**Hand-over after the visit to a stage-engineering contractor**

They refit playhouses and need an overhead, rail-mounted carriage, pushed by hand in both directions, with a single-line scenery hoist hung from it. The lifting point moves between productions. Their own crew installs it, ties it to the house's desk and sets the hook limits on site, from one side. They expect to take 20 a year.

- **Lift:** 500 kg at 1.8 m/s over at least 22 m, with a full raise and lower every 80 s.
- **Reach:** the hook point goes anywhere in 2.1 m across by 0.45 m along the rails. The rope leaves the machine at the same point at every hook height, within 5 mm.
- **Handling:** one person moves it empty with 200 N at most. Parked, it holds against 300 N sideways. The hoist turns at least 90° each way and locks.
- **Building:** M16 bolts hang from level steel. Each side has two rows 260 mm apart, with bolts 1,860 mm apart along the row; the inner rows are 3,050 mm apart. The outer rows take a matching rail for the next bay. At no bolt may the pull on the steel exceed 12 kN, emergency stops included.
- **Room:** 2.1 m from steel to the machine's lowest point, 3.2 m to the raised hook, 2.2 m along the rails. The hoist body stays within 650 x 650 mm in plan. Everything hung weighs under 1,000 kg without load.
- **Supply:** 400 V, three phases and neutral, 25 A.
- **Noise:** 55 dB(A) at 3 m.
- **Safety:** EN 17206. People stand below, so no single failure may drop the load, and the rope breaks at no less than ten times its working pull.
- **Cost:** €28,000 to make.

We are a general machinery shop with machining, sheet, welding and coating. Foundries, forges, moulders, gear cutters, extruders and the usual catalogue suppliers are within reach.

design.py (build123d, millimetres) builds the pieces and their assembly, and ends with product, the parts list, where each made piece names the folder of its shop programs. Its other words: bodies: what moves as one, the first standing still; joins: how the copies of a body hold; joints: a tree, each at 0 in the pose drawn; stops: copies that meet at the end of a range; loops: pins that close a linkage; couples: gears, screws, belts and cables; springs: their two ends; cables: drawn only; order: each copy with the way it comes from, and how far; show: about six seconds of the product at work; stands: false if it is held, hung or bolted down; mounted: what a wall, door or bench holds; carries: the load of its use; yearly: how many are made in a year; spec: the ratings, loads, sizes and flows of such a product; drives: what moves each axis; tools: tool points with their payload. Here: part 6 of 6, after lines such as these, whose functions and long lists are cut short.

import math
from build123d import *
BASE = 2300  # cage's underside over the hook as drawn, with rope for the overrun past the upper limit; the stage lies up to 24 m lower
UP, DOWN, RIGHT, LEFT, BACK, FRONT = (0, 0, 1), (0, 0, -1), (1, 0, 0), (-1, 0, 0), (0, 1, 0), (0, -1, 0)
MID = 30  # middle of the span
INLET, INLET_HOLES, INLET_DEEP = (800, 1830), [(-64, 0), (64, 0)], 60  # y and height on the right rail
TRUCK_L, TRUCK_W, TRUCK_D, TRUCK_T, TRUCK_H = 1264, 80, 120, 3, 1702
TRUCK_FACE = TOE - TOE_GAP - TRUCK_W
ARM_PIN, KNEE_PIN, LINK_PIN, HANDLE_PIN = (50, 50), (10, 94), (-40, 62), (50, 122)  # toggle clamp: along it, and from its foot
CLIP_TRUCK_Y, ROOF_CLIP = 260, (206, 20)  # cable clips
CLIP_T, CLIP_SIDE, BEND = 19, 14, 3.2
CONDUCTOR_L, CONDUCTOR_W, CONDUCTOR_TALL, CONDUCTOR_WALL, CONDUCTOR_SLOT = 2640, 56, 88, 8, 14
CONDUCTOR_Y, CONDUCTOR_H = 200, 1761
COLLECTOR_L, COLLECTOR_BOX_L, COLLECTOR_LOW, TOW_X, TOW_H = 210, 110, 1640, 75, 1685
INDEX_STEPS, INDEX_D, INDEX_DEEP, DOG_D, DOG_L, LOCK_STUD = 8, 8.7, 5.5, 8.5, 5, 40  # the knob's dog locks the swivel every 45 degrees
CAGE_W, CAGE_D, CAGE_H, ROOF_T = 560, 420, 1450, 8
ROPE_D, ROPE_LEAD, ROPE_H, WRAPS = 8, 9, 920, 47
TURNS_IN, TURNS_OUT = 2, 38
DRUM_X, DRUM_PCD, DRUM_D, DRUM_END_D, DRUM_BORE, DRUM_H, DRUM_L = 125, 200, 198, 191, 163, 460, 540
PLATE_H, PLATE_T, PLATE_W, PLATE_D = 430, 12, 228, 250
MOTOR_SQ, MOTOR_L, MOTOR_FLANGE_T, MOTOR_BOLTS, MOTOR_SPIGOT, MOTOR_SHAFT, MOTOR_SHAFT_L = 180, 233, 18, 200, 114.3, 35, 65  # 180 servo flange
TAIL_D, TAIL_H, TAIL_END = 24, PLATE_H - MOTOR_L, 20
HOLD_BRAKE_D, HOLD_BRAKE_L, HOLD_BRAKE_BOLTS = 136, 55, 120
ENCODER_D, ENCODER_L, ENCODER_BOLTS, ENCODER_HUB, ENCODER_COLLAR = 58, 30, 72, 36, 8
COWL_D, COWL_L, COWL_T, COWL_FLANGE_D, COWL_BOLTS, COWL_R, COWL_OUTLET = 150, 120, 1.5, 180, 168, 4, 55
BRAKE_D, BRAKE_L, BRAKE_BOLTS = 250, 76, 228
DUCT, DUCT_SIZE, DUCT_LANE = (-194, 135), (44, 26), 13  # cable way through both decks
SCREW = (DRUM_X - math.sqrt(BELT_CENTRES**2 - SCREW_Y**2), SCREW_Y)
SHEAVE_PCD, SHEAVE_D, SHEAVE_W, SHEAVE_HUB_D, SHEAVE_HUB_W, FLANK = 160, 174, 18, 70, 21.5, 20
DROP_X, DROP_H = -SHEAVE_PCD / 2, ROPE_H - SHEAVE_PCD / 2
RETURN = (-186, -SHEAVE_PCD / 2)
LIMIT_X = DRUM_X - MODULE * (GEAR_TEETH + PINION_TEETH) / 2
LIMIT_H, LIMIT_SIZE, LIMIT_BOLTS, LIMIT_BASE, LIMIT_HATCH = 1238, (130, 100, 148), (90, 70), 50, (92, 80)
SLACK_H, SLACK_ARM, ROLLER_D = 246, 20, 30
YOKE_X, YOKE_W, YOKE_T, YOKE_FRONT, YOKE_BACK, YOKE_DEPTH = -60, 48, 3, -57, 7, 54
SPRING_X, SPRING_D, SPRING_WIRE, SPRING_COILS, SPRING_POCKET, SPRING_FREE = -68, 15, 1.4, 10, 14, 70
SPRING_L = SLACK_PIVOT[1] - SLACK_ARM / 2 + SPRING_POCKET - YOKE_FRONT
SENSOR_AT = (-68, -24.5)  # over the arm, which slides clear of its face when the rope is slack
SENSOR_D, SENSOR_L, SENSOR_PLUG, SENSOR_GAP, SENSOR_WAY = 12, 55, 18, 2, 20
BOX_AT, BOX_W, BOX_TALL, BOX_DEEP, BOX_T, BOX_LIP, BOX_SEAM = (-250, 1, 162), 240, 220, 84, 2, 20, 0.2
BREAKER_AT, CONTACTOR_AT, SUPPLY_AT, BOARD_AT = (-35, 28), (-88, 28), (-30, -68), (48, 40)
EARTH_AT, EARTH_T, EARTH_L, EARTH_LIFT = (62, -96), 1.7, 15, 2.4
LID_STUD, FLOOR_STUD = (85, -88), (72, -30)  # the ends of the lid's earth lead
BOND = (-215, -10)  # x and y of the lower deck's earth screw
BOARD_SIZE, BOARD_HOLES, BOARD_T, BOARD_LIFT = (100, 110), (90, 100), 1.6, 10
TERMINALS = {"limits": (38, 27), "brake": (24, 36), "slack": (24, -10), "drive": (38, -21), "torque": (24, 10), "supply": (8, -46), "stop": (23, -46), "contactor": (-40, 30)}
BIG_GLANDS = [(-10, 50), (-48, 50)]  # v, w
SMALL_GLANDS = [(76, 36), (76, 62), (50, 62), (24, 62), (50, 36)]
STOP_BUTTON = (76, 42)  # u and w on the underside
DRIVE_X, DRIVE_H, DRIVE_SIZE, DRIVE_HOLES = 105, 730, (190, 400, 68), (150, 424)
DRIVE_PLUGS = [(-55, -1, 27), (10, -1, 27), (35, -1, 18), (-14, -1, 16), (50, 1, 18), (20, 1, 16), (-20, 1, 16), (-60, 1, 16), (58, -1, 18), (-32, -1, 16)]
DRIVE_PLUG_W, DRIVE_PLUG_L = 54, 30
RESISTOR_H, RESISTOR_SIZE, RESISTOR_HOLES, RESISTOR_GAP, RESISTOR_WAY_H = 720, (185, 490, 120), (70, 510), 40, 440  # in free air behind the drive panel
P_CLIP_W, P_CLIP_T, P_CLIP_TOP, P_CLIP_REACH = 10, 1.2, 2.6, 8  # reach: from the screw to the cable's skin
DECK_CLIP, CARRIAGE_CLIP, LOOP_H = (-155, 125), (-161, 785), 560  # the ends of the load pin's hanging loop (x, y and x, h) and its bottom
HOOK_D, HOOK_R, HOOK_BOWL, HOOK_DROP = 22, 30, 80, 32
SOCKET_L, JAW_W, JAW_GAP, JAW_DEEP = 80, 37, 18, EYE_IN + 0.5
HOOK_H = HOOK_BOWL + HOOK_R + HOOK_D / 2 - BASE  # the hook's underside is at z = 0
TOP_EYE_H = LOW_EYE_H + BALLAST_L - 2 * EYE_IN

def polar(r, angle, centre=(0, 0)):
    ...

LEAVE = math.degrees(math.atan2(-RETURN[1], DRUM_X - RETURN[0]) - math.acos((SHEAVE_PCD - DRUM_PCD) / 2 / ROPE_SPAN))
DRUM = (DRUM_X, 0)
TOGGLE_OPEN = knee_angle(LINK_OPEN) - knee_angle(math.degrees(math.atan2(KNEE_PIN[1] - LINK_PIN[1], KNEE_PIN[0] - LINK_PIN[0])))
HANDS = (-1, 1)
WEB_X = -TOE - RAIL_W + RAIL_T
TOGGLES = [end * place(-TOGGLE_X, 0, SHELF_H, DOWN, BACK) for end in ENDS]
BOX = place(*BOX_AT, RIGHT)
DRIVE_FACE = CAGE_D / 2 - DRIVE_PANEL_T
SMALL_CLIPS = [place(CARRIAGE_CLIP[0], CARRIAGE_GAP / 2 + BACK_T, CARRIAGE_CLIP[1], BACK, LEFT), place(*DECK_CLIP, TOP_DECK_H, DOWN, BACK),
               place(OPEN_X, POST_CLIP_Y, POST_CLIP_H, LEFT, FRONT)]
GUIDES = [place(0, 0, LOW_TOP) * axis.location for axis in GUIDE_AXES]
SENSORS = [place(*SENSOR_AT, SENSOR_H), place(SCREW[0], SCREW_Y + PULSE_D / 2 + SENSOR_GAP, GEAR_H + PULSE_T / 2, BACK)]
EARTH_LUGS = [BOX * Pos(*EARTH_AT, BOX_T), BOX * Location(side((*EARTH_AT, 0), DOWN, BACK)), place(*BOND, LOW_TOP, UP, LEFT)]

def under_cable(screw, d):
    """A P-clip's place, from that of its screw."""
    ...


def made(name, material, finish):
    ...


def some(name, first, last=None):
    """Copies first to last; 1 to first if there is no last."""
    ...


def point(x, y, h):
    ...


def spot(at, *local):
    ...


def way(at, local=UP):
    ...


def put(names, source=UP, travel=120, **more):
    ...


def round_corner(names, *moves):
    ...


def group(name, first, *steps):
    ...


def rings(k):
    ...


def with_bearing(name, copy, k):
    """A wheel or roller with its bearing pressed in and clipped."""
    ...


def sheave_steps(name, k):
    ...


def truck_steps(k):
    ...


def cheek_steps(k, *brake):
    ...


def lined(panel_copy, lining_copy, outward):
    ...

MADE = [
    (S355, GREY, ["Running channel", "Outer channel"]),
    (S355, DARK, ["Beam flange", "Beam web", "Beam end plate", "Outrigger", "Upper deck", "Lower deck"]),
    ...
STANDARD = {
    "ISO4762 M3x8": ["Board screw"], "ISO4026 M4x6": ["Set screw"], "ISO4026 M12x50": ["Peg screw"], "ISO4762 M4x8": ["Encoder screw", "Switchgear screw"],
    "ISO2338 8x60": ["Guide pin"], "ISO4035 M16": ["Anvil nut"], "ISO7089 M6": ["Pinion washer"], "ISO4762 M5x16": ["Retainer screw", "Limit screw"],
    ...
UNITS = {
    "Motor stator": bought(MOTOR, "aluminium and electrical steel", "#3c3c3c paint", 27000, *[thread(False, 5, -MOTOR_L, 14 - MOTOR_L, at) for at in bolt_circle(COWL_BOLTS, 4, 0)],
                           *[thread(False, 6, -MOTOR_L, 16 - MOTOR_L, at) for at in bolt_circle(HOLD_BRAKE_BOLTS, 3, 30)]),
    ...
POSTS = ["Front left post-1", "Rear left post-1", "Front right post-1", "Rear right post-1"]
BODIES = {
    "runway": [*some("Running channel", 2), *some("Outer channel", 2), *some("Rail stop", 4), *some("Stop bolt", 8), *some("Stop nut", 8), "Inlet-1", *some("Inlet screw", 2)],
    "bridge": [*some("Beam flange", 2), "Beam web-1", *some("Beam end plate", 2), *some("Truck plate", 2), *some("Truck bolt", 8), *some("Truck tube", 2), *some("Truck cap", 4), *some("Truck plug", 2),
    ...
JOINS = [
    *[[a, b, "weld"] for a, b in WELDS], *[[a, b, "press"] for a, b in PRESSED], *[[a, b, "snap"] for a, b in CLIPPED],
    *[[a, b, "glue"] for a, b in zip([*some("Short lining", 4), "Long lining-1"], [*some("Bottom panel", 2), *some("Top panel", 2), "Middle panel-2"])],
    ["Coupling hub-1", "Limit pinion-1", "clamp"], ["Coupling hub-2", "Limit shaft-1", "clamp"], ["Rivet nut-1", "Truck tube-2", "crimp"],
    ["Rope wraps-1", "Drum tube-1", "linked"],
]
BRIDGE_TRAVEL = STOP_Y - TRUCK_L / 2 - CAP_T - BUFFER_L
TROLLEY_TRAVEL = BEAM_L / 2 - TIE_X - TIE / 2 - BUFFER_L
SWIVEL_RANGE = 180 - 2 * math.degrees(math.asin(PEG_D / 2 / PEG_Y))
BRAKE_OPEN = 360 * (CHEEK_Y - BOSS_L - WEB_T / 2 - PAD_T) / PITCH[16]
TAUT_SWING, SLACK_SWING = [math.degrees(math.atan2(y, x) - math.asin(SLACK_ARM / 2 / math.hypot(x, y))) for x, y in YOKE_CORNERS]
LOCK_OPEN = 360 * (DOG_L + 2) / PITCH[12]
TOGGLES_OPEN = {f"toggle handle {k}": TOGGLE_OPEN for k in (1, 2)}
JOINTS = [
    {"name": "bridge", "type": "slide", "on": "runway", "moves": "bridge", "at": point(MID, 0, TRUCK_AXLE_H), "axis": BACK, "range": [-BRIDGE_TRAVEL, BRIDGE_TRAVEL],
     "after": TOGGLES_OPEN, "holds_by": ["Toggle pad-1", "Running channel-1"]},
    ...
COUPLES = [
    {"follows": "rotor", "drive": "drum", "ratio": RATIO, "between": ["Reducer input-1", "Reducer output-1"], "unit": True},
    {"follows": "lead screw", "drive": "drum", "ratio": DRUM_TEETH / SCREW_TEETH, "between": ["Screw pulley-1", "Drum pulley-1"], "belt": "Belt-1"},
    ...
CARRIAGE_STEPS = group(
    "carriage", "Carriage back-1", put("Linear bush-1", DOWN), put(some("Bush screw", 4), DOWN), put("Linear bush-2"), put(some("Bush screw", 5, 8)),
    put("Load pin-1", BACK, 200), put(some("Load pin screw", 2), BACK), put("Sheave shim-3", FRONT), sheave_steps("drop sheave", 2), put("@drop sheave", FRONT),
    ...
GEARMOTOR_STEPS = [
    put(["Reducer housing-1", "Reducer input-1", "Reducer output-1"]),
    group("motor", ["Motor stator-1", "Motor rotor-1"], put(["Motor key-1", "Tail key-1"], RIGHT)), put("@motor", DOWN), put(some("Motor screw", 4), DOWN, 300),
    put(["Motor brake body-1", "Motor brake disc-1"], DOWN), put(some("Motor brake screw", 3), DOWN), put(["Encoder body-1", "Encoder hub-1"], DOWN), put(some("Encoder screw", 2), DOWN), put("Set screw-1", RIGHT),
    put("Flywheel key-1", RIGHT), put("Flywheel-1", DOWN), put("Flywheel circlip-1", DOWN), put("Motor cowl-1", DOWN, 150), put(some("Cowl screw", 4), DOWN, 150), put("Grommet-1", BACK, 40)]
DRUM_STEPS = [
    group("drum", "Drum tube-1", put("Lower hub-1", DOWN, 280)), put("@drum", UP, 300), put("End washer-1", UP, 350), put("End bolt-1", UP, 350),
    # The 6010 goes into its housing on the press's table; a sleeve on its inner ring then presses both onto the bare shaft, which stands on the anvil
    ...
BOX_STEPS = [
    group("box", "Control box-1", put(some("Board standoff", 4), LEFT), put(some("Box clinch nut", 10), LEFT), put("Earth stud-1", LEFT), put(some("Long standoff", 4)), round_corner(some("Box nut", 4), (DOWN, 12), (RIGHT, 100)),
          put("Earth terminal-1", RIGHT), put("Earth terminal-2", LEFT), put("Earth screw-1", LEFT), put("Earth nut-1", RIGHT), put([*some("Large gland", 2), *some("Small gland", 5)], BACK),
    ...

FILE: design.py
WINCH_STEPS = group(
    "winch", "Drive plate-1", *GEARMOTOR_STEPS, *DRUM_STEPS, put(some("Pedestal spacer", 4), DOWN, 400),
    group("fairlead", "Fairlead-1", *[step for k, guide in enumerate(GUIDES, 1) for step in (
        put([f"Guide inner ring-{k}", f"Guide roller-{k}"], DOWN if k < 3 else UP), put(f"Guide pin-{k}", way(guide)))]),
    group("lower deck", "Lower deck-1", put("@fairlead"), put(some("Fairlead screw", 4)), put("Foot block-1", DOWN), put(some("Block dowel", 3, 4)), put(some("Foot screw", 4))), put("@lower deck", DOWN, 400),
    *[step for k in (1, 2, 3) for step in (group(f"column {k}", f"Column-{k}", put(f"Keeper circlip-{k}", DOWN)), put(f"@column {k}", UP, 700))],
    put(some("Pedestal screw", 4), DOWN, 400), put("Pedestal nut-1"), put(some("Keeper roller", 3), UP, 700),
    put("Shroud-1", FRONT, 200), put(some("Shroud screw", 3), FRONT), CARRIAGE_STEPS, put("@carriage", UP, 900),
    group("upper deck", "Upper deck-1", put("Head block-1"), put(some("Block dowel", 2), DOWN), put(some("Head screw", 4)),
          put("Duct grommet-1", UP, 40), put("Small P-clip-2", DOWN), put("P-clip screw-2", DOWN)),
    put("@upper deck", UP, 200), put(some("Column screw", 3)), put(some("Housing screw", 4)), put(some("Guide rod", 2), UP, 900), put(some("Pinch bolt", 4), FRONT, 200),
    put(rings(10)), put("Locknut-1"), put("Bearing retainer-1"), put(some("Retainer screw", 3)),
    put(["Safety brake body-1", "Safety brake discs-1"], UP, 150), put(some("Safety brake screw", 6)),
    put("Screw key-1", RIGHT, 40), put(some("Short standoff", 3)), put("Belt tray-1"), put(some("Hood standoff", 6)),
    group("belt drive", "Drum pulley-1", {"put": ["Belt-1"], "in_place": "wound"}, put("Screw pulley-1")), put("@belt drive"),
    put("Pulse wheel-1"), put("Pulley circlip-1"), put("Limit gear-1"), put("Shaft circlip-12"),
    group("idler", "Idler post-1", with_bearing("idler roller", "Idler roller-1", 9), put("@idler roller"), put("Shaft circlip-9")), put("@idler"), put("Idler screw-1"),
    group("hood", "Hood-1", put("Screw sensor-1", BACK), put("Sensor nut-3", FRONT, 30), put("Sensor nut-4", BACK)), put("@hood"),
    group("gear hood", "Gear hood-1", put(some("Hood nut", 4), DOWN)), put("@gear hood"), put(some("Hood screw", 6)),
    group("pinion", "Pinion housing-1", put("Limit pinion-1", DOWN), put("Coupling hub-1")), put("@pinion"), put(some("Pinion washer", 2)), put(some("Pinion screw", 2)), put("Coupling disc-1"),
    group("yoke", "Slack yoke-1", put("Spring stud-1", FRONT), put("Slack sensor-1"), put("Sensor nut-1", DOWN), put("Sensor nut-2")), put("@yoke", DOWN), put(some("Yoke screw", 2), DOWN),
    round_corner("Slack spring-1", (BACK, 12), (DOWN, 100)),
    group("slack arm", "Slack arm-1", put("Slack roller-1", RIGHT), put("Shoulder screw-2", RIGHT)),
    put("Pivot sleeve-1", DOWN), round_corner("@slack arm", (BACK, 15), (DOWN, 250)), put("Shoulder screw-1", DOWN, 250), *BOX_STEPS)
HOIST_STEPS = group(
    "hoist", "Rear left post-1", put(some("Side rail", 4), FRONT), put("Front left post-1", FRONT), put(some("Cross rail", 4), RIGHT), put(POSTS[2:], RIGHT),
    put(some("Side rail", 5, 8), RIGHT), put(some("Roof beam", 2)), put(some("Deck lug", 2), LEFT), put(some("Deck lug", 3, 4), RIGHT), put(some("Post sleeve", 2), BACK), put("Roof-1"), put("Neck-1"), put("Stop peg-1"),
    put("Swivel pin-1", DOWN, 1700), put(some("Pin screw", 4), DOWN, 1500), put("Cable clip-2"), put("Clip screw-1"),
    WINCH_STEPS, put("@winch", DOWN, 1450), *[round_corner(some(name, k, k + 1), move, (outward, 100)) for name, move in (("Hanger bolt", (UP, 120)), ("Hanger nut", (DOWN, 40))) for k, outward in ((1, LEFT), (3, RIGHT))],
    put(some("Wall shim", 2), UP, 70), put(some("Wall bolt", 2), BACK), round_corner("Wall nut-1", (FRONT, 30), (UP, 60), (LEFT, 100)), round_corner("Wall nut-2", (FRONT, 17), (UP, 60), (RIGHT, 100)),
    put("Small P-clip-3", LEFT), put("P-clip screw-3", LEFT),
    group("limit switch", "Limit bracket-1", put(["Limit switch-1", "Limit shaft-1"]), put(some("Limit screw", 4), DOWN, 40), put("Coupling hub-2", DOWN)),
    put("@limit switch", FRONT, 400), put(some("Bracket screw", 2), UP, 30),
    sheave_steps("return sheave", 1), round_corner("@return sheave", (UP, 38), (LEFT, 300)),
    round_corner("Shaft circlip-10", (UP, 15), (LEFT, 300)), round_corner("Return guard-1", (UP, 5), (LEFT, 300)), put("Guard bolt-1", UP, 30),
    group("drive", "Drive panel-1", put(some("Drive nut", 4), BACK), put(some("Resistor nut", 4), FRONT), put("Grommet-2", BACK, 40), put("Servo drive-1", FRONT), put(some("Drive screw", 4), FRONT)),
    put(some("Panel spacer", 2), BACK), put("@drive", BACK, 200), put(some("Spacer bolt", 2), BACK), put(some("Lip bolt", 2), UP, 40),
    put(some("Short standoff", 4, 7), BACK), put("Braking resistor-1", BACK), put(some("Resistor screw", 4), BACK),
    *lined("Bottom panel-1", "Short lining-1", LEFT), *lined("Bottom panel-2", "Short lining-2", RIGHT), *lined("Top panel-1", "Short lining-3", LEFT),
    *lined("Top panel-2", "Short lining-4", RIGHT), *lined("Middle panel-2", "Long lining-1", RIGHT), put("Middle panel-1", LEFT),
    put(some("Panel screw", 14), LEFT), put(some("Panel screw", 15, 28), RIGHT),
    group("crosshead", "Crosshead-1", put("Swivel bush-1", DOWN), put("Swivel bush-2"), put("Peg screw-1", DOWN), put("Peg nut-1", DOWN)), put("@crosshead", UP, 200),
    put(["Thrust bearing lower ring-1", "Thrust bearing balls-1", "Thrust bearing upper ring-1"]), put("Swivel nut-1"), put("Cross pin-1", FRONT),
    put("Catch bolt-1", UP, 220), put("Catch nut-1", DOWN), put("Swivel knob-1", RIGHT))
ORDER = [
    {"put": [*some("Running channel", 2), *some("Outer channel", 2)]}, put("Inlet-1", LEFT), put(some("Inlet screw", 2), LEFT),
    group("bridge", "Beam web-1", put("Beam flange-1", DOWN), put("Beam flange-2"), put(some("Outrigger", 3), BACK), put("Beam end plate-1", LEFT), put("Beam end plate-2", RIGHT), *truck_steps(1), *truck_steps(2),
          put(some("Truck plug", 2)), put("Rivet nut-1"), put("Cable clip-1"), put("Truck clip screw-1")),
    put("@bridge", FRONT, 1800),
    *[step for k, inward, outward in ((1, RIGHT, LEFT), (2, LEFT, RIGHT)) for step in (
        put(some("Rail stop", 2 * k - 1, 2 * k), inward), put(some("Stop bolt", 4 * k - 3, 4 * k), inward), put(some("Stop nut", 4 * k - 3, 4 * k), outward, 40),
        put([f"Toggle {part}-{k}" for part in ("base", "arm", "pad", "link", "handle")], DOWN), put(some("Toggle screw", 4 * k - 3, 4 * k), DOWN, 200))],
    *cheek_steps(2, put("Anvil nut-1", FRONT), put("Brake anvil-1", FRONT)), *[step for k in (1, 2) for step in (
        group(f"tie {k}", f"Tie bar-{k}", put(f"Jam nut-{k}"), put(f"Anti-lift bolt-{k}")), put(f"@tie {k}", FRONT, 300))],
    put(some("Tie screw", 3, 4), BACK), HOIST_STEPS, put("@hoist", FRONT, 500),
    put("Trunnion cap-2", BACK), put("Trunnion screw-2", BACK),
    *cheek_steps(1, put("Brake spindle-1", FRONT, 160), put("Brake pad-1", BACK)),
    put(some("Tie screw", 2), FRONT), put("Trunnion cap-1", FRONT), put("Trunnion screw-1", FRONT), put(some("Buffer", 5, 6), RIGHT), put(some("Buffer", 7, 8), LEFT),
    put("Front cover-1", FRONT, 200), group("rear cover", "Rear cover-1", put(some("Cover nut", 2), FRONT)), put("@rear cover", BACK, 200),
    put(some("Cover screw", 4)), put("Brake knob-1", FRONT), put("Knob pin-1", RIGHT),
    put(["Conductor rail-1", "Collector-1"], BACK), put(some("Conductor bolt", 3)), put(some("Tow screw", 2), BACK),
    group("hook block", "Rope socket-1", put("Ballast-1", DOWN), put(["Hook swivel-1", "Hook-1"], DOWN), put(some("Clevis pin", 2), FRONT), put(some("Split pin", 2), RIGHT)),
    put("@hook block", FRONT, 200),
]


def cable(d, *runs, finish="black rubber", on=point):
    """Each run is a body and its corners (x, y, height), which are rounded to a little over three diameters."""
    corners = [(body, Vector(*on(*at))) for body, *points in runs for at in points]
    heading = [(b - a).normalized() for (_, a), (_, b) in zip(corners, corners[1:])]
    through = [(*corners[0], heading[0])]
    for (body, at), before, after in zip(corners[1:], heading, heading[1:]):
        half = math.radians(before.get_angle(after)) / 2
        leg, rise = BEND * d * math.tan(half), BEND * d * (1 / math.cos(half) - 1)
        through += [(body, at, after)] if half < 0.05 else [
            (body, at - before * leg, before), (body, at + (after - before).normalized() * rise, (before + after).normalized()), (body, at + after * leg, after)]
    through.append((*corners[-1], heading[-1]))
    return {"d": d, "finish": finish, "through": [[body, list(at), list(along)] for body, at, along in through]}


def wire(d, *points, finish="black rubber"):
    """Inside the control box: corners in u, v, w."""
    return cable(d, ("cage", *points), finish=finish, on=lambda *at: spot(BOX, *at))


def bridge_feed(d, hand):
    """From the inlet, in a hanging loop to one side of the truck's clip, and into the conductor rail's end."""
    s, truck, top = CLIP_SIDE * hand, MID + TRUCK_FACE + TRUCK_W / 2, TRUCK_H + TRUCK_D / 2 + CLIP_T / 2
    return cable(
        d, ("runway", (MID - WEB_X - INLET_DEEP, INLET[0] + s, INLET[1]), (truck - 80, INLET[0] + s, INLET[1])),
        ("bridge", (truck - 80, 660 + s, 1600 - s), (truck - 80, 500 - s, 1600 - s), (truck - 80 + s, 470 - s, top + 25), (truck + s, CLIP_TRUCK_Y + 60, top),
         (truck + s, CLIP_TRUCK_Y, top), (truck + s, CONDUCTOR_Y - s, top), (MID + CONDUCTOR_L / 2, CONDUCTOR_Y - s, top)))


def hoist_feed(d, hand, *inside):
    """From the collector, in a loose turn on the roof to one side of its clip, and into the cage."""
    s, roof = CLIP_SIDE * hand, CAGE_H + CLIP_T / 2
    return cable(
        d, ("trolley", (s, CONDUCTOR_Y, COLLECTOR_LOW), (s, CONDUCTOR_Y, COLLECTOR_LOW - 25),
            (-50 + s, 178 - s, 1530), (-50 + s, 178 - s, roof), (120 - s, 178 - s, roof), (120 - s, -175 - s, roof), (ROOF_CLIP[0] + s, -175 - s, roof)),
        ("cage", (ROOF_CLIP[0] + s, ROOF_CLIP[1], roof), (ROOF_CLIP[0] + s, 250, roof), (ROOF_CLIP[0] + s, 250, 1370), *inside))


def gland_mouth(at, out=0):
    """So far outside the box's wall, on a gland's axis."""
    return BOX_AT[0] + at[1], BOX_AT[1] + BOX_W / 2 + out, BOX_AT[2] + at[0]


def into_gland(at, out):
    return gland_mouth(at, out), gland_mouth(at, -12)


def into_drive(k, out):
    x, hand, _ = DRIVE_PLUGS[k]
    return [(DRIVE_X + x, DRIVE_FACE - DRIVE_PLUG_W, DRIVE_H + hand * (DRIVE_SIZE[1] / 2 + DRIVE_PLUG_L + reach)) for reach in (out, 0)]


def in_cage(at, *local):
    """A point of a placed piece, as x, y and height."""
    x, y, z = spot(at, *local)
    return x, y, z - BASE


def in_clip(screw, d):
    return in_cage(under_cable(screw, d), 0, 0, P_CLIP_T + d / 2)


def onto_board(name, w):
    u, v = BOARD_AT[0] + TERMINALS[name][0], BOARD_AT[1] + TERMINALS[name][1]
    return (u, v, w), (u, v, BOARD_LIFT + BOARD_T)


ROPE_WAY = [(*polar(DRUM_PCD / 2, LEAVE, DRUM), ROPE_H), *[(*polar(SHEAVE_PCD / 2, LEAVE + (-270 - LEAVE) * k / 12, RETURN), ROPE_H) for k in range(13)],
            *[(x, 0, h) for x, h in [polar(SHEAVE_PCD / 2, 90 - 15 * k, (DROP_X, DROP_H)) for k in range(7)]]]
ROPE_HEADING = [(*polar(1, LEAVE - 90), 0), *[(*polar(1, LEAVE - 90 + (-270 - LEAVE) * k / 12), 0) for k in range(13)], *[(x, 0, h) for x, h in [polar(1, -15 * k) for k in range(7)]]]
ROPE = {"d": ROPE_D, "finish": "steel", "through": [*[["carriage", point(*at), along] for at, along in zip(ROPE_WAY, ROPE_HEADING)],
                                                    ["hook block", point(0, 0, TOP_EYE_H + JAW_DEEP + SOCKET_L), DOWN]]}
MAINS_IN, MAINS_OUT = BIG_GLANDS
MOTOR_PLUG = (DRUM_X, MOTOR_SQ / 2 + 19)
POLES = [(BREAKER_AT[0] + 14 * k, CONTACTOR_AT[0] + 14 * k, k) for k in (-1, 0, 1)]
LOOP_START, LOOP_END, RIGHT_LANE = in_clip(SMALL_CLIPS[0], 6)[:2], in_clip(SMALL_CLIPS[1], 6)[1:], in_clip(SMALL_CLIPS[2], 6)[:2]
SLACK_PLUG, SCREW_PLUG = [in_cage(sensor, 0, 0, SENSOR_L + SENSOR_PLUG) for sensor in SENSORS]
RESISTOR_LEAD = (DRIVE_X + DRIVE_PLUGS[8][0], CAGE_D / 2 + RESISTOR_GAP + 30)
BOND_FROM, BOND_TO = [in_cage(lug, EARTH_L, 0, EARTH_LIFT) for lug in EARTH_LUGS[1:]]
CABLES = [
    bridge_feed(14, 1), hoist_feed(14, 1, (200, DUCT[1], 1300), (200, DUCT[1], 1125), (DUCT[0], DUCT[1], 1125), (*DUCT, 290), (-202, 198, 220), *into_gland(MAINS_IN, 77)),  # W1
    bridge_feed(9, -1), hoist_feed(9, -1, (172, 222, 1320), (200, 190, 1220), (212, 177, 1100), (212, 177, 994), *into_drive(4, 34)),  # W2
    cable(14, ("cage", *into_gland(MAINS_OUT, 77)[::-1], (-110, 198, 58), (55, 190, 58), (55, 190, 408), *into_drive(0, 22))),  # W3
    cable(14, ("cage", (*MOTOR_PLUG, PLATE_H - 125), (*MOTOR_PLUG, 340), *into_drive(1, 35)), finish="orange rubber"),  # W4
    cable(6, ("cage", (123, MOTOR_PLUG[1], PLATE_H - 190), (123, MOTOR_PLUG[1], TAIL_H - COWL_OUTLET + 4), (123, HOLD_BRAKE_D / 2, TAIL_H - COWL_OUTLET + 4))),  # W5
    cable(6, ("cage", (DRUM_X, ENCODER_D / 2, TAIL_H - COWL_OUTLET - 5), (DRUM_X, 124, TAIL_H - COWL_OUTLET - 5), (156, 116, 220), (156, 116, 345), *into_drive(2, 35))),  # W6
    cable(6, ("cage", (LIMIT_X + 40, 72, LIMIT_H + 25), (LIMIT_X + 40, 185, LIMIT_H + 25), (*RIGHT_LANE, 1120), (*RIGHT_LANE, 985), (140, RIGHT_LANE[1], 985), *into_drive(5, 25))),  # W7
    cable(6, ("carriage", (DROP_X - 24, 108, DROP_H), (LOOP_START[0], 108, DROP_H), (*LOOP_START, 805), (*LOOP_START, 770), (LOOP_START[0], 112, LOOP_H), (-194, LOOP_END[0], LOOP_H)),
          ("cage", (-194, *LOOP_END), (-130, *LOOP_END), (-80, 140, 1004), *into_drive(6, 44))),  # W8
    cable(6, ("cage", (LIMIT_X + 5, 72, LIMIT_H + 25), (LIMIT_X + 5, 110, LIMIT_H + 25), (LIMIT_X + 5, 110, 1120), (DUCT[0] - DUCT_LANE, 110, 1120), (DUCT[0] - DUCT_LANE, DUCT[1], 1060),
              (DUCT[0] - DUCT_LANE, DUCT[1], 305), (-214, 160, 272), *into_gland(SMALL_GLANDS[0], 47))),  # W9
    cable(6, ("cage", (*polar(BRAKE_D / 2, 120, DRUM), 1075), (*polar(BRAKE_D / 2 + 16, 120, DRUM), 1075), (DUCT[0] + DUCT_LANE, 122, 1075), (DUCT[0] + DUCT_LANE, DUCT[1], 1040),
              (DUCT[0] + DUCT_LANE, DUCT[1], 305), (-183, 160, 272), *into_gland(SMALL_GLANDS[1], 47))),  # W10
    cable(6, ("cage", SLACK_PLUG, (*SENSOR_AT, 356), (-80, 60, 340), (-100, 142, 345), (-181, 147, 350), (-181, 147, 318), (-181, 184, 280), *into_gland(SMALL_GLANDS[2], 63))),  # W11
    cable(6, ("cage", *into_drive(3, 35)[::-1], (88, 116, 345), (88, 116, 296), (-145, 160, 300), *into_gland(SMALL_GLANDS[3], 43))),  # W12
    cable(8, ("cage", (*RESISTOR_LEAD, RESISTOR_H - RESISTOR_SIZE[1] / 2), (*RESISTOR_LEAD, RESISTOR_WAY_H), *into_drive(8, 60))),  # W13
    cable(4, ("cage", BOND_FROM, (*BOND_FROM[:2], 150), (-262, BOND[1], 280), (-262, *BOND_TO[1:]), BOND_TO), finish="green rubber"),  # W14
    cable(6, ("cage", *into_drive(9, 35)[::-1], (82, 135, 350), (82, 135, 284), (-120, 175, 284), (-160, 215, 270), (-216, 215, 250), *into_gland(SMALL_GLANDS[4], 80))),  # W15
    cable(6, ("cage", SCREW_PLUG, (SCREW[0], 190, SCREW_PLUG[2]), (SCREW[0], 170, 992), (-60, 165, 992), *into_drive(7, 32))),  # W16
    wire(4, (FLOOR_STUD[0], FLOOR_STUD[1] - EARTH_L, BOX_T + EARTH_LIFT), (FLOOR_STUD[0], -58, BOX_T + EARTH_LIFT), (50, -80, 30), (50, -50, 55),
         (50, LID_STUD[1], BOX_DEEP - EARTH_LIFT), (LID_STUD[0] - EARTH_L, LID_STUD[1], BOX_DEEP - EARTH_LIFT), finish="green rubber"),
    *[wire(6, (BOX_W / 2 - 12, v, w), *onto_board(name, w)) for name, (v, w) in zip(("limits", "brake", "slack", "drive", "torque"), SMALL_GLANDS)],
    *[wire(4, (108, MAINS_IN[0] + 4 * k, MAINS_IN[1]), (25 - 5 * k, MAINS_IN[0] + 4 * k, 42), (25 - 5 * k, 90 - 5 * k, 42), (u, 90 - 5 * k, 42), (u, 70, 42)) for u, _, k in POLES],
    *[wire(4, (u, -14, 36 + 6 * k), (u, -28, 36 + 6 * k), (to, -28, 36 + 6 * k), (to, -10, 36 + 6 * k)) for u, to, k in POLES],
    *[wire(4, (u, 66, 36), (u, 88 - 5 * k, 36), (u, 88 - 5 * k, 70), (2 - 5 * k, 88 - 5 * k, 70), (2 - 5 * k, MAINS_OUT[0] - 4 * k, 70), (62, MAINS_OUT[0] - 4 * k, 70),
           (88, MAINS_OUT[0] - 4 * k, MAINS_OUT[1]), (108, MAINS_OUT[0] - 4 * k, MAINS_OUT[1])) for _, u, k in POLES],
    *[wire(4, (108, v, w - 4), (92, v, w - 4), (92, v - 20, 18), (EARTH_AT[0] + 30, EARTH_AT[1], BOX_T + EARTH_LIFT), (EARTH_AT[0] + EARTH_L, EARTH_AT[1], BOX_T + EARTH_LIFT), finish="green rubber") for v, w in BIG_GLANDS],
    wire(4, (POLES[2][0], -14, 16), (POLES[2][0], -35, 16)),
    wire(4, (108, MAINS_IN[0], MAINS_IN[1] + 4), (35, MAINS_IN[0], MAINS_IN[1] + 4), (35, -35, MAINS_IN[1] + 4), finish="blue rubber"),
    wire(5, (40, -42, 32), (BOARD_AT[0] + TERMINALS["supply"][0], -42, 32), *onto_board("supply", 32), finish="blue rubber"),
    wire(4, (CONTACTOR_AT[0], 66, 16), (CONTACTOR_AT[0], 92, 16), (-20, 92, 30), *onto_board("contactor", 30), finish="blue rubber"),
    wire(4, (STOP_BUTTON[0], -63, STOP_BUTTON[1]), (STOP_BUTTON[0], -55, STOP_BUTTON[1]), (STOP_BUTTON[0], -30, 34), *onto_board("stop", 34), finish="blue rubber"),
]

product = {
    "name": "Suspended level-wound point hoist on trolley and bridge",
    "yearly": 20,
    "pieces": {
        **{key: entry for material, finish, names in MADE for name in names for key, entry in made(name, material, finish).items()},
        **{name: {"bought": size} for size, names in STANDARD.items() for name in names},
        **UNITS,
    },
    "bodies": BODIES,
    "joins": JOINS,
    "joints": JOINTS,
    "couples": COUPLES,
    "loops": [{"between": [f"toggle link {k}", f"toggle handle {k}"], "at": spot(toggle, KNEE_PIN[0], 0, KNEE_PIN[1]), "axis": way(toggle, BACK)} for k, toggle in enumerate(TOGGLES, 1)],
    "stops": [
        {"joint": "bridge", "at": -BRIDGE_TRAVEL, "between": ["Buffer-1", "Rail stop-1"]}, {"joint": "bridge", "at": BRIDGE_TRAVEL, "between": ["Buffer-2", "Rail stop-2"]},
        {"joint": "trolley", "at": MID - TROLLEY_TRAVEL, "between": ["Buffer-7", "Beam end plate-1"]}, {"joint": "trolley", "at": MID + TROLLEY_TRAVEL, "between": ["Buffer-5", "Beam end plate-2"]},
        *[{"joint": "swivel", "at": hand * SWIVEL_RANGE, "between": ["Stop peg-1", "Peg screw-1"]} for hand in HANDS],
        *[{"joint": f"toggle handle {k}", "at": at, "between": [f"Toggle {part}-{k}", f"Toggle base-{k}"]} for k in (1, 2) for at, part in ((0, "handle"), (TOGGLE_OPEN, "link"))],
        *[{"joint": "slack arm", "at": at, "between": ["Slack arm-1", "Slack yoke-1"]} for at in (-TAUT_SWING, SLACK_SWING)],
        {"joint": "trolley brake", "at": BRAKE_OPEN, "between": ["Brake pad-1", "Brake boss-1"]},
        {"joint": "trolley brake", "at": 0, "between": ["Brake pad-1", "Beam web-1"]}, {"joint": "swivel lock", "at": 0, "between": ["Swivel knob-1", "Swivel pin-1"]},
    ],

    # The slack spring presses with 43 N, 22 N at the roller. The arm leaves the sensor 15 further on, with 16 N: that is at a rope pull under 105 N.
    # 24 m of hanging rope pull 66 N, the empty hook block 210 N
    "springs": [{"copy": "Slack spring-1", "from": ["cage", point(SPRING_X, YOKE_FRONT, SLACK_H)], "to": ["slack arm", point(SPRING_X, YOKE_FRONT + SPRING_L, SLACK_H)]}],
    # 35 N m x 17.5 x 0.95, twice that for 3 s; 2970 rpm gives 1.8 m/s at the hook. The full load takes 519 N m, the lead screw 35 more
    "drives": [{"joint": "drum", "by": ["Motor stator-1", "Motor rotor-1"], "rated": 580, "peak": 1160, "speed": 1018, "brake": True}],
    "tools": [{"on": "Hook-1", "at": point(0, 0, HOOK_H - HOOK_BOWL - HOOK_R + HOOK_D / 2), "payload_kg": 500}],
    "carries": [{"on": ["Hook-1"], "newtons": 4905}],
    # 400 V, three phases and neutral, 25 A: building, inlet, W1 (5 x 4 mm2) with five poles of the conductor rail, breaker, contactor, W3 (4 x 4 mm2), servo drive.
    # Earth goes to the box's own screw, on to the drive and the motor, and by W14 to the lower deck, which is bolted to the cage on bare faces.
    # 24 V, 10 A: power supply between one pole of the breaker and neutral, to the interface board. 5 V, 0.3 A: from the servo drive, to the motor's encoder.
    # Motor, 22 A, 44 A peak: servo drive, 24 A, 48 A peak, by W4 (4 x 4 mm2 and a pair for the brake).
    # Lowering returns up to 8 kW for 14 s in 70 s, 1.6 kW on average: the drive's chopper burns it in the 2 kW resistor, by W13 (with a pair for its thermal switch).
    # Motor brake, 24 V, 1.9 A: the drive's brake output, by W4 and W5. Safety brake, 24 V, 4.6 A: the board's transistors Q1, Q3 and Q4, by W10 (with its two switches).
    # Motor encoder: the drive's feedback input, by W6. Absolute encoder, load pin and screw sensor: the drive's safety controller, by W7, W8 and W16.
    # Limit switch: the board, by W9. Slack sensor: the board's relay K3, by W11. Board to drive: 24 V and signals by W12, the two torque-off channels alone by W15.
    # The stop button and both ultimate limits break both channels, the force-guided relays K1 and K2. Either alone drops the contactor, the drive's torque and the safety brake.
    # On the stop button the drive ramps down in 0.6 s before the relays drop. On a power cut or an ultimate limit the motor brake closes over 0.2 s,
    # and the safety brake, slowed by its diode, after 0.35 s: with the flywheel the rope's pull then peaks at 10 to 13 kN, by the length that hangs.
    # The desk's field bus and stop pair come from the inlet to the drive by W2 and the rail's other five poles; its stop takes the feed off K1 and K2. There is no fan.
    "cables": [ROPE, *CABLES],
    "order": ORDER,
    "show": [
        {"move": {**TOGGLES_OPEN, "trolley brake": 360, "swivel lock": LOCK_OPEN, "drum": -180}, "seconds": 0.8},
        {"move": {"trolley": -600, "bridge": 200}, "seconds": 1.2},
        {"move": {"trolley": 620, "bridge": -200, "swivel": -360 / INDEX_STEPS}, "seconds": 1.8},
        {"move": {"toggle handle 1": 0, "toggle handle 2": 0, "trolley brake": 0, "swivel lock": 0}, "seconds": 0.7},
        {"move": {"drum": -360 * TURNS_IN}, "seconds": 1.3},
        {"move": {"drum": -60}, "seconds": 1.3},
    ],
    "stands": False,
    "mounted": [*some("Running channel", 2), *some("Outer channel", 2)],
    "spec": {"grams": 810000, "volts": 400, "watts": 11000, "loads": [{"on": "Hook-1", "newtons": 4905, "way": DOWN}]},
}
